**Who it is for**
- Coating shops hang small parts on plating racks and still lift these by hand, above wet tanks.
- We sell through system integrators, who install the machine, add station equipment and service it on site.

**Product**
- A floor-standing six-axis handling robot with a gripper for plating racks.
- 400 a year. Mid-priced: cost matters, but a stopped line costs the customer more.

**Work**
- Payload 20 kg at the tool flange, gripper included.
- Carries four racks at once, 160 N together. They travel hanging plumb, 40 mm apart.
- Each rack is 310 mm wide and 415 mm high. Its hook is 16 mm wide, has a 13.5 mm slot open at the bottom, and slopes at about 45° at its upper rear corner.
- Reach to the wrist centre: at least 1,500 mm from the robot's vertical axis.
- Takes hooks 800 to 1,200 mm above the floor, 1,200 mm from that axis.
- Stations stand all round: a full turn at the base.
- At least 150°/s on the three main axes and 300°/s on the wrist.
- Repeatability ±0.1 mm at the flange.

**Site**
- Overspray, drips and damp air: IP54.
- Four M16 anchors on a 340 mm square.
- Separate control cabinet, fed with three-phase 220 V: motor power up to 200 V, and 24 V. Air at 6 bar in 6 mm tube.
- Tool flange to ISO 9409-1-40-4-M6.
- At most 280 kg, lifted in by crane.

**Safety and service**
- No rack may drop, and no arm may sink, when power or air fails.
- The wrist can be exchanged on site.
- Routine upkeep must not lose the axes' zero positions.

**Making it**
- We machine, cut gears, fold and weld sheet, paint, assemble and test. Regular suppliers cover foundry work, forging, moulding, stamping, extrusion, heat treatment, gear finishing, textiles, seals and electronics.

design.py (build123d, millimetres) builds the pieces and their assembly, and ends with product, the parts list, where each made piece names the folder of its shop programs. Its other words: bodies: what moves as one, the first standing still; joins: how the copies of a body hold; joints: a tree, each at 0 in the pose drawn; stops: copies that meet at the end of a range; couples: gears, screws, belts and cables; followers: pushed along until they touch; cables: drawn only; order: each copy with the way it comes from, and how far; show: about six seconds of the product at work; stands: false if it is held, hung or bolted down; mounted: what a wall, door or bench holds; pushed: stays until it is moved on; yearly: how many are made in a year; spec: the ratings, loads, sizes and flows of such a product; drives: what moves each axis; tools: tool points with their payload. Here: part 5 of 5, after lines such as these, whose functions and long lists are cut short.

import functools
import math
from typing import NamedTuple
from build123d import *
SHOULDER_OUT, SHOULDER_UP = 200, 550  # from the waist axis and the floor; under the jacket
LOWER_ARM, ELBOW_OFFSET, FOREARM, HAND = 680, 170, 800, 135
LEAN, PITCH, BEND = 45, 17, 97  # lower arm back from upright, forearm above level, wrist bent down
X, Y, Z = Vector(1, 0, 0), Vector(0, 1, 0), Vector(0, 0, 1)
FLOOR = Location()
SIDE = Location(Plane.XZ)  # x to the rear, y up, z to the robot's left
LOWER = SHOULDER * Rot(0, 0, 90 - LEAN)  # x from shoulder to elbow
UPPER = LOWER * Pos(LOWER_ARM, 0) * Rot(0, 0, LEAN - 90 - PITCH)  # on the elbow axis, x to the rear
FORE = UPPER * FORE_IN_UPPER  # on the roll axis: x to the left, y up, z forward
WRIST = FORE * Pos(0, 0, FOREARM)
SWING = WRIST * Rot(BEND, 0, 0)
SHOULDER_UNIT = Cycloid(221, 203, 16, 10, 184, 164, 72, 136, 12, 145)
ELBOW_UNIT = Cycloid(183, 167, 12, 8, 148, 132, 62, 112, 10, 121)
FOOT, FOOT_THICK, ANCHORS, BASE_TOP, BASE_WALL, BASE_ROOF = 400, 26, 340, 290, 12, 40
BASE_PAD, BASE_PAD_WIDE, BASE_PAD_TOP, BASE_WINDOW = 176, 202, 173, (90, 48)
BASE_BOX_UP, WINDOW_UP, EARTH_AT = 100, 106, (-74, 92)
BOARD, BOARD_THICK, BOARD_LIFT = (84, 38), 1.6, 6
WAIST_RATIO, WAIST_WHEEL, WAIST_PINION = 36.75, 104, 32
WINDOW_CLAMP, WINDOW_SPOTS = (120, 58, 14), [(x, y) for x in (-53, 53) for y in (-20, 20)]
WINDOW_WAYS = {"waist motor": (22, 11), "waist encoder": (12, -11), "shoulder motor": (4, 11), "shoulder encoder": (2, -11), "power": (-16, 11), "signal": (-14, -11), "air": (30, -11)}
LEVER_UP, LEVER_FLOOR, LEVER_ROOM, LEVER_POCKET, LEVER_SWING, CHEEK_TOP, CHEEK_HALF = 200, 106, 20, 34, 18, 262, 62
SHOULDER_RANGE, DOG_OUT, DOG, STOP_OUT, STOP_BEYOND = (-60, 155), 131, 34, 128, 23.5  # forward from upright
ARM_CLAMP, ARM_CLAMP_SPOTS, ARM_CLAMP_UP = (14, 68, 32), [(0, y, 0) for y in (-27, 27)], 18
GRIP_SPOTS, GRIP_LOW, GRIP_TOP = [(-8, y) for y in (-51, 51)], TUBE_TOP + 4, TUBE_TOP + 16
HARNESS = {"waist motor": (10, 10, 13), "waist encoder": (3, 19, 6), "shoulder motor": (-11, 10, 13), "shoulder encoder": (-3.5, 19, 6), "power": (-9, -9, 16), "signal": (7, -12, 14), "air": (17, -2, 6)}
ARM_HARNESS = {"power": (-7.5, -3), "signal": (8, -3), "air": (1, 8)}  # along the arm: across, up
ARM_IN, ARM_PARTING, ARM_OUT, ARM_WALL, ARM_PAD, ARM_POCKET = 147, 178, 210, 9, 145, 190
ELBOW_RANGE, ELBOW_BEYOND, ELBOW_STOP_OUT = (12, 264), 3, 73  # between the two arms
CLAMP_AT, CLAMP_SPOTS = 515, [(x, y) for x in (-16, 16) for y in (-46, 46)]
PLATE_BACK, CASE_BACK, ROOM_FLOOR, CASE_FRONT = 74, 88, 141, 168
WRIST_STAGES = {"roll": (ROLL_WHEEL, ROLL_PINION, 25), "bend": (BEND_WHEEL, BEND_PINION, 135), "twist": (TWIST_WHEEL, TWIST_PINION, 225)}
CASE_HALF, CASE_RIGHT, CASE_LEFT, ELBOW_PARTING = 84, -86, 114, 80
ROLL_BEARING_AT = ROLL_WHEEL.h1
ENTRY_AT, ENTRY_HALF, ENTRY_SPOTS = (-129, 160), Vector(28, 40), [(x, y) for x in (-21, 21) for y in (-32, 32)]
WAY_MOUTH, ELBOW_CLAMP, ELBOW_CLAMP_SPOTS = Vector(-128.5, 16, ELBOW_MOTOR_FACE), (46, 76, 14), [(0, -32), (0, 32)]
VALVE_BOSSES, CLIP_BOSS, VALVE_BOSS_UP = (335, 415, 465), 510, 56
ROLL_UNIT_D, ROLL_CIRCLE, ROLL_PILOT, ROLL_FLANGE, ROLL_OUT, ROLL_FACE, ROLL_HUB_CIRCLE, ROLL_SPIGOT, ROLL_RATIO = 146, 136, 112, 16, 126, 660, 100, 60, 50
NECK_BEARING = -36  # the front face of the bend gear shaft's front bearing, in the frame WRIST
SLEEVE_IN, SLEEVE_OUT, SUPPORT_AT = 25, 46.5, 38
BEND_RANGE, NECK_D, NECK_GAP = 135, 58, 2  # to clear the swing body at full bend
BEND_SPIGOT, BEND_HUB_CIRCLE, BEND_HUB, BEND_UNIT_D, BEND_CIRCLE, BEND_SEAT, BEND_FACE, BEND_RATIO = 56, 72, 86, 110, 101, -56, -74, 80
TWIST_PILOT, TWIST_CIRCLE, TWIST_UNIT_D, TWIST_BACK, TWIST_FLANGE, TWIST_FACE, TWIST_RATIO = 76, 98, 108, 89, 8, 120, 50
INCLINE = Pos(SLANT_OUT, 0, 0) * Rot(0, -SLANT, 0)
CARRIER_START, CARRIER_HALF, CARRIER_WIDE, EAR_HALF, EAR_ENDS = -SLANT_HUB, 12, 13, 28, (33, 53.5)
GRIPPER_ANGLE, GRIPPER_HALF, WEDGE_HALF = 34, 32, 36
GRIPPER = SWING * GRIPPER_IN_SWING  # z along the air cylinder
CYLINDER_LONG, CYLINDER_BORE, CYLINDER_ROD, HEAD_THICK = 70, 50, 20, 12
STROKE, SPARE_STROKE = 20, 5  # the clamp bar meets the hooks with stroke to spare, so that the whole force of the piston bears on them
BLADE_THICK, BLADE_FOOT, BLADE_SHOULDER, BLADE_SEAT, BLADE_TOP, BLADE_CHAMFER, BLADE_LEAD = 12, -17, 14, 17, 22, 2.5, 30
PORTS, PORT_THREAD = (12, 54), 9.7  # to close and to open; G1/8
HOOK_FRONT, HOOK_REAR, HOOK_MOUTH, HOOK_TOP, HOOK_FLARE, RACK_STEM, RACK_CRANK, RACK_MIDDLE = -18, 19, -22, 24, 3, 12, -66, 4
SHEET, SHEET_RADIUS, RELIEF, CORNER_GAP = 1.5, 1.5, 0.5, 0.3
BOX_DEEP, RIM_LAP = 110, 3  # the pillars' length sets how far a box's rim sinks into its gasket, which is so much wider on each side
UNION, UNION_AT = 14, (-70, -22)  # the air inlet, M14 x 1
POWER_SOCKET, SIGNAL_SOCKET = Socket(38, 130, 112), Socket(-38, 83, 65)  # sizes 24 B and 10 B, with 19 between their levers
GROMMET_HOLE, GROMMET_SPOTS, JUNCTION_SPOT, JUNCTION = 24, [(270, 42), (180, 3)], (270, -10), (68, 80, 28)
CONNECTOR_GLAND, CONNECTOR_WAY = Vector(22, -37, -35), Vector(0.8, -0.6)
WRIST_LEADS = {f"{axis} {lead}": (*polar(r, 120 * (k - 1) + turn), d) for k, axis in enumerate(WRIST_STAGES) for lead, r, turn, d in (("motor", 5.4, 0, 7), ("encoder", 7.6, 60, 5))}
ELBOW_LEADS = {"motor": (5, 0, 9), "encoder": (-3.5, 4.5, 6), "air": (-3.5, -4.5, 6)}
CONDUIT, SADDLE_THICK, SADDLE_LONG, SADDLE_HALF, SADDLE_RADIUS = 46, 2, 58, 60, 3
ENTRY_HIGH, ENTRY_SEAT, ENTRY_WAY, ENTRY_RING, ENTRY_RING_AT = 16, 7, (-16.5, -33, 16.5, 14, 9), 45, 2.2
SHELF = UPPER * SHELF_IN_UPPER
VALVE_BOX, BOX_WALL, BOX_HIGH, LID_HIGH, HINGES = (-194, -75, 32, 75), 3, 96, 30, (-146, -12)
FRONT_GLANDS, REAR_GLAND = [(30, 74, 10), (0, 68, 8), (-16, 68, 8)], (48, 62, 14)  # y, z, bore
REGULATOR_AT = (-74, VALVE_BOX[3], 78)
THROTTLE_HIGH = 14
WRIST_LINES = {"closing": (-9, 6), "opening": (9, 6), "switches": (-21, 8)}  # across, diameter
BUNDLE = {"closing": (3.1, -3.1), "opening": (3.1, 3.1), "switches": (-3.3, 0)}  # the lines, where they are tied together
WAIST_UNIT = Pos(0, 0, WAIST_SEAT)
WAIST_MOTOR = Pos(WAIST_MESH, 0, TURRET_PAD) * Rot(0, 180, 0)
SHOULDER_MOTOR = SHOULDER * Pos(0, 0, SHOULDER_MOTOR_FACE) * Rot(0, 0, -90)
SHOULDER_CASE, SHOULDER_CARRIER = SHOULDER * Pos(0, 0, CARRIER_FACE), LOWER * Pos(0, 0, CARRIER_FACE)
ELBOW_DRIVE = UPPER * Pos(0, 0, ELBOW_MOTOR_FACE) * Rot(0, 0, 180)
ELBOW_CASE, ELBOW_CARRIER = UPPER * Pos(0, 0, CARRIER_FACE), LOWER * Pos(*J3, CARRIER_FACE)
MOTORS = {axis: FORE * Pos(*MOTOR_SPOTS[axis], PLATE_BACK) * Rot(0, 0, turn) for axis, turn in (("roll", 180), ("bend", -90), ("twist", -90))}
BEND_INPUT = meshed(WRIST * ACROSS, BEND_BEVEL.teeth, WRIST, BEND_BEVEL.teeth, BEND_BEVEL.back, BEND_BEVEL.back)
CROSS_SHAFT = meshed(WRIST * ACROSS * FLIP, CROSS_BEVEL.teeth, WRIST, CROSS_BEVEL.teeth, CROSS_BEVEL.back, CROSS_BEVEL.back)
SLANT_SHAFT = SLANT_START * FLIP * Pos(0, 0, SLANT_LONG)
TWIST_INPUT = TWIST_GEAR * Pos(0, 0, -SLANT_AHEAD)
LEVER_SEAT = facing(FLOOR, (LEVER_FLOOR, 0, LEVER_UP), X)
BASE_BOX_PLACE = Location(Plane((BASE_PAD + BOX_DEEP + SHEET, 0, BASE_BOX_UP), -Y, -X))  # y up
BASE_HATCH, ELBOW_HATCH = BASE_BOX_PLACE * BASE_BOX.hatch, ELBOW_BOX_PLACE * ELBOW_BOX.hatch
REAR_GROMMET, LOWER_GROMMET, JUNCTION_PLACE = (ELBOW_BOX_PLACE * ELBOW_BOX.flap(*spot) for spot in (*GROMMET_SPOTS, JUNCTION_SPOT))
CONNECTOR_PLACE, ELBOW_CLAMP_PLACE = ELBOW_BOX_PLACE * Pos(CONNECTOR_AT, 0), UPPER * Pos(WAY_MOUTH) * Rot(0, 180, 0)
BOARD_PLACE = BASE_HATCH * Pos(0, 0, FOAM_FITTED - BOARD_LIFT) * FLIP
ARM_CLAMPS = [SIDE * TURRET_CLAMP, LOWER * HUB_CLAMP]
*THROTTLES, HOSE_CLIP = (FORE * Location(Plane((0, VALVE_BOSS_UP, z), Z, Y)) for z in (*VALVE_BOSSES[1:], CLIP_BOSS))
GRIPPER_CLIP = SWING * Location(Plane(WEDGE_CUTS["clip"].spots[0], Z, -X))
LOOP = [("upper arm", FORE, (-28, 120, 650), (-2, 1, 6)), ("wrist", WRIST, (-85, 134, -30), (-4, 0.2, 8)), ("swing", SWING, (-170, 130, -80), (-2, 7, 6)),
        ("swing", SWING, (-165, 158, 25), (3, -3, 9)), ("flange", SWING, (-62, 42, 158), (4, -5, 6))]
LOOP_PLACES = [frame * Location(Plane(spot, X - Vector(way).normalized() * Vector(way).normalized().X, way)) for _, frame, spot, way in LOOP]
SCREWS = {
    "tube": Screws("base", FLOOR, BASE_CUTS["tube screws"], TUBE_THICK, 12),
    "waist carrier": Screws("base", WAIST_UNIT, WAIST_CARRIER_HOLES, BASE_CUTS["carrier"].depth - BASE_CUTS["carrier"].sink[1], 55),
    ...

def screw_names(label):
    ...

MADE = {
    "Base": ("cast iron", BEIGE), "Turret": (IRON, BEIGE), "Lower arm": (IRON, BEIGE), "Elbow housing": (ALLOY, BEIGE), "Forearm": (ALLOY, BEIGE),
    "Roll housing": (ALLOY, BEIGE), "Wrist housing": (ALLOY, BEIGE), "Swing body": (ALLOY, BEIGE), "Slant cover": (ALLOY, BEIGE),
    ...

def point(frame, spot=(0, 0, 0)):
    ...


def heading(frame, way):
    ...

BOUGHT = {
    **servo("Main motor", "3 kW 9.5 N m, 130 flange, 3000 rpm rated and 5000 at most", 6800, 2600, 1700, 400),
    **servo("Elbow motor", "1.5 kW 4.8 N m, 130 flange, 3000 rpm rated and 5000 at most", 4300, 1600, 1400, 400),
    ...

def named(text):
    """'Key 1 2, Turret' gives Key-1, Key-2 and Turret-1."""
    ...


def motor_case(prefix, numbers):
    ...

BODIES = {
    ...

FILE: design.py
    "bend shaft": "Bend shaft, Bend wheel, Short key 1 2, Bend bearing inner ring, Twist bearing outer ring, "
                  "Bend gear shaft, Support bearing inner ring 2, Neck bearing inner ring, Shim 20x25 1 3, Bend bevel gear 1, Head bearing outer ring, Small bearing outer ring 6",
    "twist shaft": "Twist shaft, Twist wheel, Key 3, Small bearing inner ring 1 6, Twist bearing inner ring, Twist gear shaft, Shim 12x16, Head bearing inner ring, Circlip shim, Circlip, Steady ring",
    "wrist": "Wrist housing, End cover, Roll reducer output, Neck bearing outer ring, Support bearing outer ring 2, Cross shaft sleeve, Small bearing outer ring 2 3, Support bearing inner ring 1, Bend reducer hub, Cable tie 1",
    "bend input": "Bend reducer input, Shim 20x25 2, Short key 3, Bend bevel gear 2",
    "cross shaft": "Cross shaft, Small key 1, Small bearing inner ring 2 3, Shim 10x13 1, Play shim 1, Shim 8x13 1, Slant bevel gear 1",
    "swing": "Swing body, Bend reducer output, Support bearing outer ring 1, Bend cover, Bend O-ring, Slant cover, Shaft carrier, Small dowel 2 3, Small bearing outer ring 4 5, "
             "Twist reducer case, Twist O-ring, Seal ring, Flange seal, Grease nipple 6, Cable tie 2",
    "inclined shaft": "Inclined shaft, Small key 2, Small bearing inner ring 4 5, Shim 10x13 2, Play shim 2, Shim 8x13 2, Slant bevel gear 2",
    "twist input": "Twist reducer input, Shim 10x13 3, Short key 4, Twist bevel gear",
    "flange": "Tool flange, Twist reducer output, Dowel 3, Gripper adapter, Gripper post, Small dowel, Gripper wedge, Hose clip 2, Cylinder barrel, Check valve, Gripper head, Rod guide 1 2, Guide bush 1 2, Claw 1 2, Hanger bar, Rack 1 2 3 4",
    "clamp": "Cylinder rod, Push rod, Push block, Clamp bar, Clamp roller 1 2 3 4",
}

# Dowels (m6), keys (P9), seals, bushes and the standing outer rings (J7) get their grip from their tolerances, and are drawn to size
PRESSED = {
    "Turret": "Waist seal", "Waist reducer centre gear": "Centre bearing inner ring", "Roll housing": "Roll housing seal",
    "Elbow housing": "Roll bearing outer ring, Roll seal, Dowel 1 2", "Motor plate": "Small bearing outer ring 1",
    "Roll shaft": "Roll wheel, Key 1 2, Roll bearing inner ring", "Roll wheel": "Bend bearing outer ring",
    "Bend shaft": "Bend wheel, Short key 1, Bend bearing inner ring", "Bend wheel": "Twist bearing outer ring",
    "Twist shaft": "Twist wheel, Key 3, Small bearing inner ring 1, Twist bearing inner ring",
    "Bend gear shaft": "Support bearing inner ring 2, Neck bearing inner ring, Short key 2, Bend bevel gear 1, Small bearing outer ring 6", "Bend bevel gear": "Head bearing outer ring",
    "Twist gear shaft": "Head bearing inner ring, Small bearing inner ring 6",
    "Wrist housing": "Neck bearing outer ring, Support bearing outer ring 2, Cross shaft sleeve, End cover", "Cross shaft sleeve": "Small bearing outer ring 2 3, Support bearing inner ring 1",
    "Bend reducer input": "Short key 3, Bend bevel gear 2", "Cross shaft": "Small key 1, Small bearing inner ring 2 3, Slant bevel gear 1",
    "Swing body": "Support bearing outer ring 1", "Shaft carrier": "Small bearing outer ring 4 5, Small dowel 2 3", "Inclined shaft": "Small key 2, Small bearing inner ring 4 5, Slant bevel gear 2",
    "Twist reducer input": "Short key 4, Twist bevel gear", "Seal ring": "Flange seal", "Tool flange": "Dowel 3", "Gripper post": "Small dowel 1",
    "Rod guide 1": "Guide bush 1", "Rod guide 2": "Guide bush 2", "Clamp bar": "Clamp roller 1 2 3 4",
    "Base connector box": "Clinch nut 1 2 3 4 5 6", "Elbow connector box": "Clinch nut 7 8 9 10", "Base box lid": "Board spacer 1 2 3 4",
}
JOINS = [
    *([*named(host), guest, "press"] for host, guests in PRESSED.items() for guest in named(guests)),
    *([grommet, "Elbow connector box-1", "snap"] for grommet in named("Grommet, Lower grommet")), ["Circlip-1", "Twist gear shaft-1", "snap"], ["Steady ring-1", "Twist shaft-1", "snap"],
    *([*named(pair), "glue"] for pair in ("Base rim gasket, Base", "Base lid gasket, Base connector box", "Elbow rim gasket, Elbow housing", "Elbow lid gasket, Elbow connector box")),
    ["Jacket sleeve-1", "Jacket panel-1", "sew"], ["Jacket cuff-1", "Jacket sleeve-1", "sew"], ["Jacket strap-1", "Jacket skirt-1", "sew"],
    *([flap, cloth, "sew"] for flap in named("Jacket left flap, Jacket right flap") for cloth in named("Jacket skirt, Jacket strap")),
    ["Jacket strap-1", "Base-1", "tie"], ["Jacket loop-1", "Turret-1", "tie"], ["Jacket loop-1", "Jacket hood-1", "sew"], ["Jacket hood-1", "Jacket cape-1", "sew"],
    *([rack, "Hanger bar-1", "rests"] for rack in named("Rack 1 2 3 4")),
]


def hinge(name, on, frame, way=Z, span=None, moves=None, spot=(0, 0, 0)):
    return {"name": name, "type": "hinge", "on": on, "moves": moves or name, "at": point(frame, spot), "axis": heading(frame, way), **({"range": list(span)} if span else {})}


ELBOW_OPENING = 90 - LEAN + PITCH  # between the two arms
# The controller ends each range, and keeps the links and the racks off each other.
# Waist, shoulder and elbow meet their stops 2 to 3 degrees past their ranges.
JOINTS = [
    hinge("waist", "base", WAIST_UNIT, Z, (-180, 180), "turret", (0, 0, 40)),
    hinge("shoulder", "turret", SHOULDER_CASE, Z, [a + LEAN for a in SHOULDER_RANGE], "lower arm", (0, 0, -35)),
    # The elbow folds right over only once the lower arm stands upright: leaned back, the valve box would meet the turret.
    {**hinge("elbow", "lower arm", ELBOW_CASE, -Z, [a - ELBOW_OPENING for a in ELBOW_RANGE], "upper arm", (0, 0, -35)), "after": {"shoulder": LEAN}},
    hinge("roll", "upper arm", FORE, Z, (-180, 180), "wrist", (0, 0, 639)),
    hinge("bend", "wrist", WRIST, X, (-BEND_RANGE - BEND, BEND_RANGE - BEND), "swing"),
    hinge("twist", "swing", SWING, Z, (-360, 360), "flange", (0, 0, 106)),
    {"name": "grip", "type": "slide", "on": "flange", "moves": "clamp", "at": point(GRIPPER, (0, 0, CYLINDER_LONG)), "axis": heading(GRIPPER, Z), "range": [-STROKE, 0]},
    {**hinge("stop lever", "base", LEVER_SEAT, Z, (-2 * LEVER_SWING, 0), spot=(0, 0, LEVER_ROOM / 2)), "holds_by": "load"},
    hinge("centre gear", "turret", WAIST_UNIT, spot=(0, 0, 60)),
    hinge("waist rotor", "turret", WAIST_MOTOR, -Z),
    hinge("shoulder rotor", "turret", SHOULDER_MOTOR),
    hinge("elbow rotor", "upper arm", ELBOW_DRIVE),
    *(hinge(f"{axis} rotor", "upper arm", place) for axis, place in MOTORS.items()),
    hinge("roll shaft", "upper arm", FORE, spot=(0, 0, ROLL_BEARING_AT)),
    hinge("bend shaft", "wrist", WRIST, spot=(0, 0, NECK_BEARING)),
    hinge("twist shaft", "upper arm", FORE, spot=(0, 0, CASE_BACK)),
    hinge("bend input", "wrist", WRIST, X, spot=(BEND_SEAT, 0, 0)),
    hinge("cross shaft", "wrist", WRIST, X, spot=(SLEEVE_IN, 0, 0)),
    hinge("inclined shaft", "swing", SWING * INCLINE, spot=(0, 0, CARRIER_START)),
    hinge("twist input", "swing", SWING, spot=(0, 0, TWIST_BACK)),
]


def couple(follows, drive, ratio, between, **more):
    return {"follows": follows, "drive": drive, "ratio": ratio, "between": named(between), **more}


# The wrist is a differential: the bend and twist shafts also turn with the roll axis, and the twist train with the bend axis, one turn for one,
# and the controller adds that to their motors. Each couple names only its own axis
COUPLES = [
    couple("centre gear", "waist", -WAIST_RATIO, "Waist reducer centre gear, Waist reducer carrier", unit=True),
    couple("waist rotor", "centre gear", -WAIST_WHEEL / WAIST_PINION, "Waist pinion, Waist reducer centre gear"),
    couple("shoulder rotor", "shoulder", SHOULDER_UNIT.ratio, "Shoulder reducer input gear, Shoulder reducer carrier", unit=True),
    couple("elbow rotor", "elbow", ELBOW_UNIT.ratio, "Elbow reducer input gear, Elbow reducer carrier", unit=True),
    couple("roll shaft", "roll", -ROLL_RATIO, "Roll reducer input, Roll reducer output", unit=True),
    couple("bend input", "bend", BEND_RATIO + 1, "Bend reducer input, Bend reducer output", unit=True),  # the cup stands and the ring turns
    couple("bend shaft", "bend input", -1, "Bend bevel gear 1 2"),
    couple("twist input", "twist", -TWIST_RATIO, "Twist reducer input, Twist reducer output", unit=True),
    couple("inclined shaft", "twist input", -1, "Inclined shaft, Twist bevel gear"),
    couple("cross shaft", "inclined shaft", 1, "Slant bevel gear 1 2"),
    couple("twist shaft", "cross shaft", 1, "Twist gear shaft, Cross shaft"),
    *(couple(f"{axis} rotor", f"{axis} shaft", -wheel.teeth / pinion.teeth, f"{axis.title()} pinion, {axis.title()} wheel") for axis, (wheel, pinion, _) in WRIST_STAGES.items()),
]


def drive(joint, by, rated, peak, speed, **more):
    return {"joint": joint, "by": named(by), "rated": rated, "peak": peak, "speed": speed, "brake": True, **more}


# Rated torque is the motor's, times the ratio, times 0.8 (0.7 in the wrist), or the reducer's rating where that is less;
# peak is three times the motor's, or the reducer's limit for starting and stopping. At top speed the motors run at 3400 to 5900 rpm.
# The wrist's load limits are 99 N m about roll, 113 about bend (the reducer's limit for average torque) and 27 about twist.
# The racks are carried hanging; with the full payload in them, the hand is held level only briefly.
# The controller keeps the tilting moment on the waist's bearing under its 2450 N m, by the shoulder's acceleration at long reach; an emergency stop gives 3700 of the 4900 allowed.
DRIVES = [
    drive("waist", "Main motor stator 1, Main motor rotor 1", 900, 2450, 170),
    drive("shoulder", "Main motor stator 2, Main motor rotor 2", 1100, 3060, 170),
    drive("elbow", "Elbow motor stator, Elbow motor rotor", 460, 1380, 170),
    drive("roll", "Wrist motor stator 1, Wrist motor rotor 1", 99, 281, 360),
    drive("bend", "Wrist motor stator 2, Wrist motor rotor 2", 82, 178, 360, **{"with": "roll"}),
    drive("twist", "Wrist motor stator 3, Wrist motor rotor 3", 27, 69, 500, **{"with": "bend"}),  # and with roll
    {"joint": "grip", "by": named("Cylinder barrel, Cylinder rod"), "rated": 900, "peak": 1170, "speed": 100},  # at 6 bar
]


def put(what, frame, way, travel=60):
    return {"put": [what] if what.startswith("@") else named(what), "from": heading(frame, way), "travel": travel}


def lead_in(what, frame, *moves):
    """Several straight moves, from the place outward."""
    return {"put": [what] if what.startswith("@") else named(what), "path": [[round(v * Vector(move).length, 4) for v in heading(frame, move)] for move in moves]}


def screw_in(*labels):
    return [{"put": screw_names(label), "from": heading(SCREWS[label].frame, SCREWS[label].holes.way), "travel": SCREWS[label].length + 2} for label in labels]


def group(name, first, *steps):
    return {"group": name, "steps": [{"put": named(first)}, *steps]}


def motor_with_gear(name, prefix, number, gear, place):
    return group(name, f"{motor_case(prefix, number)}, {prefix} motor rotor {number}", put(gear, place, Z, 60), *screw_in(name.replace("motor", "gear")))


def bearing(name, number=1):
    return f"{name} bearing inner ring {number}, {name} bearing outer ring {number}"


CLAMP_OPEN = {name: [-STROKE * v for v in heading(GRIPPER, Z)] for name in named(BODIES["clamp"]) + screw_names("push block") + screw_names("clamp bar")}
ORDER = [
    {"put": ["Base-1"]},
    put("Base O-ring, Tube O-ring", FLOOR, Z), put("Harness tube", FLOOR, Z), *screw_in("tube"),
    # The reducer is screwed to the upturned turret, and then to the base from inside, on the assembly stand.
    group("waist unit", "Waist reducer carrier, Waist reducer case, Waist reducer centre gear", put(bearing("Centre"), FLOOR, Z, 15)),
    group("turret", "Turret", put("Waist O-ring", FLOOR, -Z, 10), put("@waist unit", FLOOR, -Z), *screw_in("waist case"), put("Waist dog", FLOOR, -Z, 40), *screw_in("dog")),
    put("@turret", FLOOR, Z, 170), *screw_in("waist carrier", "waist plug"), put("Stop lever", FLOOR, X, 30), put("Pivot screw", FLOOR, X, 50),
    put("Waist seal", FLOOR, Z, 25), put("Grease nipple 1 2", FLOOR, Z, 15), put("Main motor O-ring 1", FLOOR, Z, 20),
    motor_with_gear("waist motor", "Main", 1, "Waist pinion", WAIST_MOTOR), put("@waist motor", FLOOR, Z, 80), *screw_in("waist motor"),
    put("Shoulder O-ring", SIDE, Z), put("Shoulder reducer case, Shoulder reducer carrier", SIDE, Z), *screw_in("shoulder case"),
    put("Bumper 1 2", SIDE, Z), *screw_in("shoulder stops"), put("Grease nipple 3 4", SIDE, -Z, 15), put("Shoulder motor O-ring", SIDE, -Z),
    motor_with_gear("shoulder motor", "Main", 2, "Shoulder reducer input gear", SHOULDER_MOTOR), put("@shoulder motor", SIDE, -Z, 140), *screw_in("shoulder motor"),
    group("lower arm", "Lower arm", put("Hub O-ring, Head O-ring", SIDE, -Z), put("Bumper 3 4", SIDE, -Z), *screw_in("elbow stops"), put("Jacket panel", SIDE, -Z), *screw_in("panel", "shoulder plug", "elbow plug")),
    put("@lower arm", SIDE, Z), *screw_in("shoulder hub"),
    # The wheels get their bearings on the bench. Each long shaft then goes in from the front, with a tube anvil behind the inner ring, in the open gear case.
    group("roll wheel", "Roll wheel", put(bearing("Bend"), FORE, -Z, 15)), group("bend wheel", "Bend wheel", put(bearing("Twist"), FORE, -Z, 15)),
    group("twist shaft", "Twist shaft", put("Steady ring", FORE, Z, 300)),
    group("bend gear shaft", "Bend gear shaft", put(bearing("Support", 2), WRIST, Z, 115), put(bearing("Small", 6), WRIST, -Z, 30), put("Shim 20x25 3", WRIST, Z, 25)),
    group("twist gear shaft", "Twist gear shaft", put("Shim 12x16", WRIST, -Z, 125), put(bearing("Head"), WRIST, -Z, 125)),
    group("cross shaft", "Cross shaft", put("Shim 10x13 1", WRIST, X, 35)),
    # A pinion shaft is pressed into its first bearing while a tube anvil still reaches that inner ring; the second goes on by both rings, with pinion and housing backed.
    group("sleeve", "Cross shaft sleeve", put(bearing("Support", 1), WRIST, X, 15), put(bearing("Small", 2), WRIST, -X, 10), put("@cross shaft", WRIST, -X), put(bearing("Small", 3), WRIST, X, 20)),
    group("inclined shaft", "Inclined shaft", put("Shim 10x13 2", SWING * INCLINE, -Z, 50)),
    group("carrier", "Shaft carrier", put("Small dowel 2 3", WRIST, X, 15), put(bearing("Small", 5), SWING * INCLINE, Z, 10), put("@inclined shaft", SWING * INCLINE, Z), put(bearing("Small", 4), SWING * INCLINE, -Z, 20),
          put("Play shim 2", SWING * INCLINE, -Z, 15), put("Shim 8x13 2", SWING * INCLINE, -Z, 15), put("Small key 2", SLANT_SHAFT, X, 10), put("Slant bevel gear 2", SWING * INCLINE, -Z, 15)),
    group("bend unit", "Bend reducer hub, Bend reducer output, Bend reducer input", put("Shim 20x25 2", WRIST, X, 25), lead_in("Short key 3", BEND_INPUT, (3, 0, 0), (0, 0, 20)), put("Bend bevel gear 2", WRIST, X, 25)),
    group("twist unit", "Twist reducer case, Twist reducer output, Twist reducer input", put("Shim 10x13 3", SWING, -Z, 15), put("Short key 4", TWIST_INPUT, X, 10), put("Twist bevel gear", SWING, -Z, 15)),
    # The key comes in through the nose and the bevel gear through the side; the gear is pressed on through the nose, with the shaft's rear end on the anvil.
    group("wrist", "Wrist housing", put(bearing("Neck"), WRIST, Z, 85), put("@bend gear shaft", WRIST, -Z, 125), put("Shim 20x25 1", WRIST, Z, 75),
          lead_in("Short key 2", WRIST, (3, 0, 0), (0, 0, 70)), lead_in("Bend bevel gear 1", WRIST, (0, 0, 14), (-70, 0, 0)),
          put("@twist gear shaft", WRIST, Z, 180), put("Circlip shim", WRIST, -Z, 30), put("Circlip", WRIST, -Z, 30), put("End cover", WRIST, Z, 15), *screw_in("neck plugs", "nose plug")),
    group("roll shaft", "Roll shaft", put("Key 2", FORE, X, 10)),
    *(motor_with_gear(f"{axis} motor", "Wrist", k + 1, f"{axis.title()} pinion", FORE) for k, axis in enumerate(WRIST_STAGES)),
    motor_with_gear("elbow motor", "Elbow", 1, "Elbow reducer input gear", ELBOW_DRIVE),
    group("upper arm", "Elbow housing", put("Elbow O-ring", SIDE, Z), put("Elbow reducer case, Elbow reducer carrier", SIDE, Z), *screw_in("elbow case"),
          put(bearing("Roll"), FORE, Z, 30), put("Roll seal", FORE, Z, 20), put("Dowel 1 2", FORE, -Z, 15), *screw_in("gear case plug"),
          put("Entry gasket", SIDE, Z), put("Conduit entry", SIDE, Z), *screw_in("entry"), put("Conduit O-ring", SIDE, Z, 15),
          put("Forearm", FORE, Z, 20), *screw_in("forearm"), put("Roll housing", FORE, Z, 20), *screw_in("roll housing"), put("Roll housing seal", FORE, Z, 80), put("Grease nipple 5", FORE, X, 15),
          *screw_in("roll plug", "roll vent"), put("Grease nipple 7", UPPER, -Y, 15),
          put("@roll shaft", FORE, Z, 500), put("Key 1", FORE, X, 4), put("@roll wheel", FORE, -Z, 65),
          put("Bend shaft", FORE, Z, 520), put("Short key 1", FORE, X, 4), put("@bend wheel", FORE, -Z, 45),
          put("@twist shaft", FORE, Z, 600), put("Key 3", FORE, X, 4), put("Twist wheel", FORE, -Z, 30), put(bearing("Small", 1), FORE, -Z, 10), put("Motor plate", FORE, -Z, 15), *screw_in("plate"),
          put("Roll reducer case, Roll reducer output, Roll reducer input", FORE, Z, 90), *screw_in("roll unit"), put("@wrist", FORE, Z, 25), *screw_in("wrist"),
          put("Wrist motor O-ring 1 2 3", FORE, -Z, 10), *(step for axis in ("twist", "bend", "roll") for step in (put(f"@{axis} motor", FORE, -Z, 70), *screw_in(f"{axis} motor"))),
          put("Main motor O-ring 2", SIDE, -Z, 10), put("@elbow motor", SIDE, -Z, 80), *screw_in("elbow motor")),
    put("@upper arm", SIDE, -Z, 40), *screw_in("elbow hub"),
    put("Swing body", SWING, Z, 130), put("@sleeve", WRIST, X, 50), put("Play shim 1", WRIST, X, 15), put("Shim 8x13 1", WRIST, X, 15), put("Small key 1", CROSS_SHAFT, X, 4), put("Slant bevel gear 1", WRIST, X, 15),
    put("@bend unit", WRIST, -X), *screw_in("bend hub"),
    put("Bend O-ring", WRIST, -X, 10), put("Bend cover", WRIST, -X, 15), *screw_in("bend cover", "bend plug"),
    put("Twist O-ring", SWING, Z, 10), put("@twist unit", SWING, Z), put("@carrier", WRIST, X, 50), *screw_in("carrier"),
    put("Slant cover", WRIST, X, 40), *screw_in("cover", "cover toe", "cover plug"), put("Grease nipple 6", WRIST, -X, 15),
    group("seal ring", "Seal ring", put("Flange seal", SWING, -Z, 15)), put("@seal ring", SWING, Z, 30), *screw_in("twist unit"),
    put("Tool flange", SWING, Z, 10), *screw_in("tool flange"),
    put("Elbow clamp", SIDE, -Z, 10), *screw_in("elbow clamp"), put("Elbow rim gasket", SIDE, -Z, 25), put("Pillar 5 6 7", SIDE, -Z, 15),
    group("elbow box", "Elbow connector box", put("Clinch nut 7 8 9 10", ELBOW_HATCH, -Z, 10), put("Grommet", REAR_GROMMET, -Z, 10), put("Lower grommet", LOWER_GROMMET, -Z, 10),
          put("Tool connector", SIDE, -Z, 15), *screw_in("connector"), put("Junction block", JUNCTION_PLACE, Z, 30), *screw_in("junction")),
    put("@elbow box", SIDE, -Z, BOX_DEEP + 10), *screw_in("elbow box"), put("Elbow lid gasket", ELBOW_HATCH, Z, 10), put("Elbow box lid", ELBOW_HATCH, Z, 10), *screw_in("elbow lid"),
    put("Conduit saddle", SIDE, Z), *screw_in("saddle"), put("Harness clamp", FLOOR, Z, 30), *screw_in("harness clamp"),
    put("Arm clamp 1", ARM_CLAMPS[0], Z, 10), put("Arm clamp 2", SIDE, Z, 10), *screw_in("turret clamp", "hub clamp"), put("Window clamp", FLOOR, X, 10), *screw_in("window clamp"), put("Earth lug", FLOOR, X, 10), *screw_in("earth"),
    put("Base rim gasket", FLOOR, X, 25), put("Pillar 1 2 3 4", FLOOR, X, 15),
    group("base box", "Base connector box", put("Clinch nut 1 2 3 4 5 6", BASE_HATCH, -Z, 10), put("Bulkhead socket, Power socket", FLOOR, X, 20), *screw_in("power socket", "signal socket"),
          put("Air union", FLOOR, X, 20), put("Union nut", FLOOR, -X, 20)),
    group("base lid", "Base box lid", put("Board spacer 1 2 3 4", BASE_HATCH, Z, 15), put("Battery board", BOARD_PLACE, Z, 10), *screw_in("board")),
    put("@base box", FLOOR, X, BOX_DEEP + 10), *screw_in("base box"), put("Base lid gasket", BASE_HATCH, Z, 10), put("@base lid", BASE_HATCH, Z, 40), *screw_in("base lid"),
    put("Shelf", SHELF, Z), *screw_in("shelf"), put("Valve box", SHELF, Z), put("Washer 1 2 3 4", SHELF, Z, 110), *screw_in("valve box"), put("Solenoid valve", SHELF, Z, 110), *screw_in("valve"),
    put("Filter regulator", SHELF, Y), *screw_in("regulator"), put("Valve box lid", SHELF, Z), put("Throttle valve 1 2, Hose clip", FORE, Y), *screw_in("throttles"),
    put("Dowel 3", SWING, Z, 10), put("Gripper adapter", SWING, Z, 15), *screw_in("adapter"), put("Gripper post", SWING, Z, 10), *screw_in("post"),
    put("Small dowel", SWING, Z, 10), put("Gripper wedge", SWING, Z, 10), *screw_in("wedge"), put("Hose clip 2", GRIPPER_CLIP, Z, 10), *screw_in("gripper clip"), {"put": named("Cable tie 1 2"), "in_place": "tied"},
    put("Cylinder barrel, Cylinder rod", GRIPPER, Z, 10), put("Gripper head", GRIPPER, Z, 45), *screw_in("cylinder"), put("Check valve", GRIPPER, Y, 10), put("Push rod", GRIPPER, Z, 20),
    *(step for k in (1, 2) for step in (group(f"guide {k}", f"Rod guide {k}", put(f"Guide bush {k}", GRIPPER, Z, 20)), put(f"@guide {k}", GRIPPER, Z, 125))),
    put("Push block", GRIPPER, Z, 10), *screw_in("push block"), put("Clamp bar", GRIPPER, X, 95), *screw_in("clamp bar"), put("Clamp roller 3", GRIPPER, X, 75), put("Clamp roller 2", GRIPPER, -X, 75),
    put("Claw 1", GRIPPER, X, 55), put("Claw 2", GRIPPER, -X, 55), *screw_in("left claw", "right claw", "left guide 1", "left guide 2", "right guide 1", "right guide 2"),
    put("Clamp roller 4", GRIPPER, X, 35), put("Clamp roller 1", GRIPPER, -X, 35), {**put("Hanger bar", GRIPPER, X, 125), "aside": CLAMP_OPEN}, *screw_in("hanger"),
    put("Jacket skirt", FLOOR, -X, 360), put("Jacket left flap", FLOOR, -Y, 280), put("Jacket right flap", FLOOR, Y, 280), {"put": ["Jacket strap-1"], "in_place": "tied"},
    {"put": ["Jacket loop-1"], "in_place": "tied"}, put("Jacket cape", FLOOR, Z, 370), put("Jacket hood", FLOOR, Z, 370), put("Jacket sleeve", SIDE, Z, 130), put("Jacket cuff", SIDE, Z, 130),
    {**lead_in("Rack 1 2 3 4", FLOOR, (0, 0, BLADE_TOP - HOOK_MOUTH + 2), (-400, 0, 0)), "aside": CLAMP_OPEN},
]


def at(body, frame, *spots):
    """Points of a cable on one body; three more numbers give the way that it runs there."""
    return [(body, (frame * Pos(p[:3])).position, Vector(heading(frame, p[3:])) if p[3:] else None) for p in spots]


def cable(d, finish, *runs):
    points = [p for run in runs for p in run]
    chords = [(b[1] - a[1]).normalized() for a, b in zip(points, points[1:])]
    ways = [way or (u + v).normalized() for (_, _, way), u, v in zip(points, [chords[0], *chords], [*chords, chords[-1]])]
    return {"d": d, "finish": finish, "through": [[body, [round(v, 1) for v in spot], [round(v, 3) for v in way]] for (body, spot, _), way in zip(points, ways)]}


def up_the_waist(core, socket):
    """From its socket, in a bow of loose cores, through the window's clamp"""
    (y, z), up = WINDOW_WAYS[core], BASE_BOX_UP + socket.up - math.copysign(7, socket.up)
    bow = ((SOCKET_BACKS + BASE_PAD + WINDOW_CLAMP[2]) / 2, 2 * y + math.copysign(18, y), (up + WINDOW_UP + z) / 2, -1, 0, 0)
    return at("base", FLOOR, (SOCKET_BACKS, y, up, -1, 0, 0), bow) + inside_base(core)


def inside_base(core):
    """Between the window's clamp and the turret's, 0.5 m of cable takes the waist's twist; it is rated for 360 degrees a metre each way."""
    (x, y, _), (side, up) = HARNESS[core], WINDOW_WAYS[core]
    return (at("base", FLOOR, (BASE_PAD + WINDOW_CLAMP[2], side, WINDOW_UP + up, -1, 0, 0), (BASE_PAD - 16, side, WINDOW_UP + up, -1, 0, 0), (x + 62, (y + side) / 2, WINDOW_UP + up - 28, -1, 0, 0),
               (x, y, WINDOW_UP + 50, 0, 0, 1), (x, y, BASE_TOP - BASE_ROOF, 0, 0, 1)) + at("turret", FLOOR, (x, y, GRIP_TOP, 0, 0, 1)))


def over_the_elbow(s, h):
    """The conduit's course from the cuff to the entry, s to one side and h outward."""
    return (at("lower arm", LOWER, (CLAMP_AT - 75, s, ARM_OUT + CONDUIT / 2 + h, 1, 0, 0), (CLAMP_AT + 32, s, ARM_OUT + CONDUIT / 2 + h, 1, 0, 0))
            + at("upper arm", UPPER, (-22 - s, -44 + s / 2, 250 + h), (-36 - s, 18, 272 + h), (-94 - s, 78, 268 + h), (ENTRY_AT[0] + 3 - s, 145 + h, 212 + h / 2),
                 (ENTRY_AT[0] - s, ENTRY_AT[1] + h, CASE_LEFT + ENTRY_HIGH + 0.5, 0, 0, -1)))


def up_the_arm(core):
    """From the harness tube round the shoulder, inside the sleeve and the conduit, and through the clamp in the elbow's connector box.
    Between the clamps on the column and on the hub, near the axis, hangs a free loop of 530; the ends of the shoulder's range ask 490 and 400 of it."""
    s, h = ARM_HARNESS[core]
    nested = 2 * h / 3  # in the elbow housing the hose lies close between the two cables
    gripped = [(x * ARM_CLAMP[0] / 2, s, ARM_CLAMP_UP + h, 1, 0, 0) for x in (-1, 1)]
    return (at("turret", ARM_CLAMPS[0], *gripped) + at("turret", FLOOR, (h - 56, -152 + s, 456 - s / 2), (h - 104, -196 + s, 378 - h / 2))
            + at("lower arm", LOWER, (-172 - s, s / 2 - 66, 226 + h), (-112, s, ARM_OUT + ARM_CLAMP_UP + h, 1, 0, 0)) + at("lower arm", ARM_CLAMPS[1], *gripped) + at("lower arm", LOWER, (150, s, 231 + h, 1, 0, 0))
            + over_the_elbow(s, h)[:-1] + at("upper arm", UPPER * Pos(WAY_MOUTH.X - s, 0), (0, 154 + nested, 128, 0, 0, -1), (0, 104, 78 - nested, 0, -1, 0), (0, 61, 85 - nested, 0, -1, 0))
            + at("upper arm", ELBOW_CLAMP_PLACE, *((s, h, z, 0, 0, 1) for z in (ELBOW_CLAMP[2] / 2, ELBOW_CLAMP[2]))))


def plugged(x, y, way, slant=0):
    """On the junction block's face: a cable arrives there (-1) or leaves (1). Next to its plug it is stripped to loose cores."""
    return at("upper arm", JUNCTION_PLACE, (x, y, SHEET + JUNCTION[2], 0, slant, way))


def out_through(grommet, lead):
    return at("upper arm", grommet, *((*lead[:2], z, 0, 0, -1) for z in (SHEET + 6, -3)))


def wrist_leads(axis, power_way, signal_way):
    """From the junction block through the rear grommet to a wrist motor."""
    out = []
    for (x, y, d), way in ((WRIST_LEADS[f"{axis} motor"], power_way), (WRIST_LEADS[f"{axis} encoder"], signal_way)):
        out.append(cable(d, RUBBER, plugged(20 - x, y, 1), at("upper arm", REAR_GROMMET, (-16, y, 46 + x, 1, 0, 0)), out_through(REAR_GROMMET, (x, y)), at("upper arm", REAR_GROMMET, (18 + x / 2, y - 10, -32)),
                         at("upper arm", UPPER, *way)))
    return out

def over_the_wrist(line):
    """From the forearm's clip to the gripper's hangs a free loop of 870; roll, bend and twist, at their ends, ask up to 820 of it."""
    across = WRIST_LINES[line][0]
    gripped = [(x, across, THROTTLE_HIGH / 2, 1, 0, 0) for x in (-6, 6)]
    return (at("upper arm", HOSE_CLIP, *gripped) + at("upper arm", FORE, (across / 2 - 6, 88 + BUNDLE[line][1], 574))
            + [spot for (body, *_), place in zip(LOOP, LOOP_PLACES) for spot in at(body, place, (*BUNDLE[line], 0, 0, 0, 1))] + at("flange", GRIPPER_CLIP, *gripped))


def air_line(gland, line, port, out):
    """From the valve through both throttles and over the wrist, to a fitting that stands so far out from the cylinder."""
    x, d = WRIST_LINES[line]
    return cable(d, "white plastic", at("upper arm", SHELF, (-40, gland[0] / 2 + 4, 48, 0, 0, 1), (-75, gland[0], gland[1] + 2), (VALVE_BOX[0] - 15, *gland[:2], -1, 0, 0)),
                 at("upper arm", FORE, (x, 112, 285), (x, 76, 340), (x, 63, VALVE_BOSSES[1] - 23, 0, 0, 1)), over_the_wrist(line),
                 at("flange", GRIPPER, (-52, 16 + x, 15 + port / 2, -2, 5, 4)), at("flange", GRIPPER * Pos(0, GRIPPER_HALF + out, port), (-56, 0, 8, 0, 1, 0), (-28, 28, 3, 1, 0, 0), (0, 0, 0, 0, -1, 0)))


RUBBER, POWER_UP, SIGNAL_UP, SOCKET_BACKS = "black rubber", BASE_BOX_UP + POWER_SOCKET.up, BASE_BOX_UP + SIGNAL_SOCKET.up, BASE_PAD + BOX_DEEP - 12.5

# Supply. The cabinet, which is left out, takes 220 V 3-phase through a 20 A breaker and holds the six drives, the 24 V supply and the safety relay.
# - Motor rail, 0 to 200 V 3-phase from one drive for each motor, through the power socket, one pole a phase:
#   waist and shoulder 15 A, 45 A peak, on 70 A poles and 4 x 2.5 mm2 each; elbow 8 A, 24 A peak, on 40 A poles and 4 x 1.5 mm2; roll, bend and twist 3.5 A, 10 A peak, on 16 A poles and 4 x 0.5 mm2 each.
#   The elbow's and the wrist's cores share the arm's power cable as far as the elbow's connector box. Each fourth core earths its motor,
#   and with it the link that the motor is bolted to; the base has an earth screw of its own, and the boxes are bare under their screws.
# - Brake rail, 24 V 3.6 A: one relay output and one 16 A pole for each brake, one pole for their return, and two more cores in that motor's cable. A brake holds without current.
# - Encoder rail, 5 V 0.9 A from the drives, through the signal socket: a screened cable to each encoder, which also reads its motor's thermistor.
# - Backup rail, 3.6 V 0.3 mA from the battery board to the signal socket, where it joins the encoder cables.
# - Tool rail, 24 V 0.2 A through the signal socket and the arm's signal cable: one output for the solenoid valve, two inputs for the reed switches.
# - The stop buttons, the gate and the enabling switch open both channels of the safety relay, whose contactors cut the motor and brake rails.
# - Air at 6 bar comes in at the union, and passes regulator, valve and throttles to the cylinder. Without current the valve keeps the clamp shut;
#   without air, or with a hose torn off, the check valve on the cylinder does.
CABLES = [
    cable(HARNESS["waist motor"][2], RUBBER, up_the_waist("waist motor", POWER_SOCKET), at("turret", FLOOR, (12, 26, 516), (30, 70, 580), (86, 73, 622.5, 1, 0, 0))),  # and its brake
    cable(HARNESS["waist encoder"][2], RUBBER, up_the_waist("waist encoder", SIGNAL_SOCKET), at("turret", FLOOR, (0, 36, 530), (15, 58, 630), (55, 56, 678), (95, 51, 685, 1, 0, 0))),
    cable(HARNESS["shoulder motor"][2], RUBBER, up_the_waist("shoulder motor", POWER_SOCKET), at("turret", FLOOR, (-22, 32, 516), (-70, 105, 552), (-127, 198, SHOULDER_UP, 0, 1, 0))),  # and its brake
    cable(HARNESS["shoulder encoder"][2], RUBBER, up_the_waist("shoulder encoder", SIGNAL_SOCKET), at("turret", FLOOR, (-10, 48, 505), (-50, 160, 525), (-92, 255, 542), (-145, 276, SHOULDER_UP, -1, 0, 0))),
    # In the elbow's box the two trunk cables run in one wide bend each to their plugs, which face the hatch.
    cable(HARNESS["power"][2], RUBBER, up_the_waist("power", POWER_SOCKET), up_the_arm("power"), plugged(4, 0, -1, 0.65)),  # elbow and wrist motors and brakes
    cable(HARNESS["signal"][2], RUBBER, up_the_waist("signal", SIGNAL_SOCKET), up_the_arm("signal"), at("upper arm", ELBOW_CLAMP_PLACE, (*ARM_HARNESS["signal"], 36, 0, 0, 1)), plugged(2, 27, -1, 0.2)),  # elbow and wrist encoders, valve and reed switches
    *(cable(1.5, f"{colour} plastic", at("base", BOARD_PLACE, (x, -12, BOARD_THICK + 7, 0, 0, 1), (x - 36, -12, 22), (x - 56, -12, 56), (x - 30, -10, 112), (x + 50, 0, 112)),
            at("base", FLOOR, (SOCKET_BACKS, x + 22, SIGNAL_UP - 9, 1, 0, 0))) for colour, x in (("red", -23.25), ("black", -20.75))),  # backup, out and back
    cable(4, "#9aa820 plastic", at("base", FLOOR, (BASE_PAD + 2.6, EARTH_AT[0], EARTH_AT[1] + 17, 0, 0, 1), (204, -72, 128), (240, -68, 137), (SOCKET_BACKS, -48, POWER_UP, 1, 0, 0))),  # earth
    cable(HARNESS["air"][2], "white plastic", at("base", BASE_BOX_PLACE, (*UNION_AT, 5.5, 0, 0, 1), (*UNION_AT, 22.5, 0, 0, 1)),
          inside_base("air"), up_the_arm("air"), at("upper arm", UPPER, (-144, 26, 2), (-144, -2, -12)), out_through(LOWER_GROMMET, ELBOW_LEADS["air"]),
          at("upper arm", UPPER, (-104, -84, -50), (-66, -82, -140), (-20, -42, -184), (44, 34, -186), (96, 160, -160), (84, 280, -122), (25, 335, -98)),
          at("upper arm", SHELF * Pos(REGULATOR_AT), (34, 20, 0, -1, 0, 0))),  # air supply
    cable(CONDUIT, RUBBER, over_the_elbow(0, 0)),
    cable(ELBOW_LEADS["motor"][2], RUBBER, plugged(-22, 0, 1), out_through(LOWER_GROMMET, ELBOW_LEADS["motor"]), at("upper arm", UPPER, (-92, -80, -36), (-62, -80, -88), (-15.5, -73, -104, 1, 0, 0))),  # elbow motor and brake
    cable(ELBOW_LEADS["encoder"][2], RUBBER, plugged(-12, 6, 1), out_through(LOWER_GROMMET, ELBOW_LEADS["encoder"]), at("upper arm", UPPER, (-98, -70, -56), (-54, -66, -146), (-7, -51, -164, 1, 0, 0))),  # elbow encoder
    *wrist_leads("roll", [(0, 94, 22), (18, 126, 34), (41, 151, 55.5, 0, 0, 1)], [(-8, 78, 20), (40, 100, 30), (86, 150, 36), (93, 165, 58, 0, 0, 1)]),
    *wrist_leads("bend", [(-10, 88, 10), (10, 124, 12), (24, 170, 8), (41, 203, 5, 0, 1, 0)], [(-6, 82, 6), (46, 98, 20), (76, 150, 8), (93, 205, -7, 0, 1, 0)]),
    *wrist_leads("twist", [(14, 82, 5), (41, 118, 5, 0, 1, 0)], [(50, 78, 8), (93, 120.5, -7, 0, 1, 0)]),
    cable(6, RUBBER, plugged(16, 27, 1), at("upper arm", CONNECTOR_PLACE, (0, 0, 10, 0, 0, -1))),  # to the tool connector
    cable(9, RUBBER, at("upper arm", CONNECTOR_PLACE, (*CONNECTOR_GLAND, *CONNECTOR_WAY)), at("upper arm", UPPER, (15, 112, -100), (72, 185, -96), (90, 285, -78)),
          at("upper arm", SHELF, (VALVE_BOX[2] + 16, *REAR_GLAND[:2], -1, 0, 0), (0, *REAR_GLAND[:2], -1, 0, 0), (-52, 44, 50), (-80, 11, 36, 0, -1, 0))),  # valve box
    cable(6, "white plastic", at("upper arm", SHELF, (REGULATOR_AT[0] - 34, 95, 78, -1, 0, 0), (-152, 92, 58), (-166, 90, 18), (-136, 100, 2), (-114, 112, 36), (-110, VALVE_BOX[3] + 3, 70, 0, -1, 0),
                                     (-106, 48, 70), (-66, 26, 62), (-30, 12, 30, 0, -1, 0))),  # regulator to valve
    air_line(FRONT_GLANDS[1], "closing", PORTS[0], 26), air_line(FRONT_GLANDS[2], "opening", PORTS[1], 20),
    cable(4, "white plastic", at("flange", GRIPPER, (0, GRIPPER_HALF + 14, PORTS[0] + 13), (0, GRIPPER_HALF + 14, PORTS[1] - 12))),  # the check valve's pilot
    cable(8, RUBBER, at("upper arm", SHELF, (-94, 5, 32, -1, 0, 0), (-140, 20, 54), (VALVE_BOX[0] + 8, *FRONT_GLANDS[0][:2], -1, 0, 0), (VALVE_BOX[0] - 15, *FRONT_GLANDS[0][:2], -1, 0, 0)),
          at("upper arm", FORE, (-27, 128, 306), (-24, 94, 407)), over_the_wrist("switches"), at("flange", GRIPPER, (-GRIPPER_HALF - 4, -11, 30, 0, 0, 1))),  # reed switches
]

product = {
    "name": "Six-axis handling robot, 20 kg",
    "yearly": 400,
    "pieces": {**{name: {"folder": name.lower().replace(" ", "_"), "material": material, "finish": finish} for name, (material, finish) in MADE.items()}, **BOUGHT},
    "bodies": {body: named(text) + [name for label, s in SCREWS.items() if s.body == body for name in screw_names(label)] for body, text in BODIES.items()},
    "joins": JOINS,
    "joints": JOINTS,
    "stops": [{"joint": "stop lever", "at": angle, "between": named("Stop lever, Base")} for angle in (-2 * LEVER_SWING, 0)],
    "followers": [{"joint": "stop lever", "between": named("Stop lever, Waist dog"), "pushed": True}],
    "couples": COUPLES,
    "drives": DRIVES,
    "tools": [{"on": "Tool flange-1", "at": point(SWING, (0, 0, HAND)), "payload_kg": 20}],
    "cables": CABLES,
    "order": ORDER,
    "show": [
        {"move": {"waist": 55, "shoulder": 25, "elbow": 18, "bend": -7}, "seconds": 1.4},
        {"move": {"shoulder": 70, "elbow": 32, "bend": -38, "twist": 90}, "seconds": 1.4},
        {"move": {"grip": -STROKE}, "seconds": 0.3},
        {"move": {"grip": 0}, "seconds": 0.3},
        {"move": {"waist": -125, "shoulder": 35, "elbow": 40, "roll": 25, "bend": 5, "twist": -45}, "seconds": 2},
        {"move": {"waist": 0, "shoulder": 0, "elbow": 0, "roll": 0, "bend": 0, "twist": 0}, "seconds": 1.6},
    ],
    "stands": False,
    "mounted": ["Base-1"],
    "spec": {
        "grams": 240000 + 8000,
        "volts": 220,
        "ip": 54,
        "loads": [{"on": "Hanger bar-1", "newtons": 160, "way": [0, 0, -1]}],  # the payload, less the gripper
    },
}
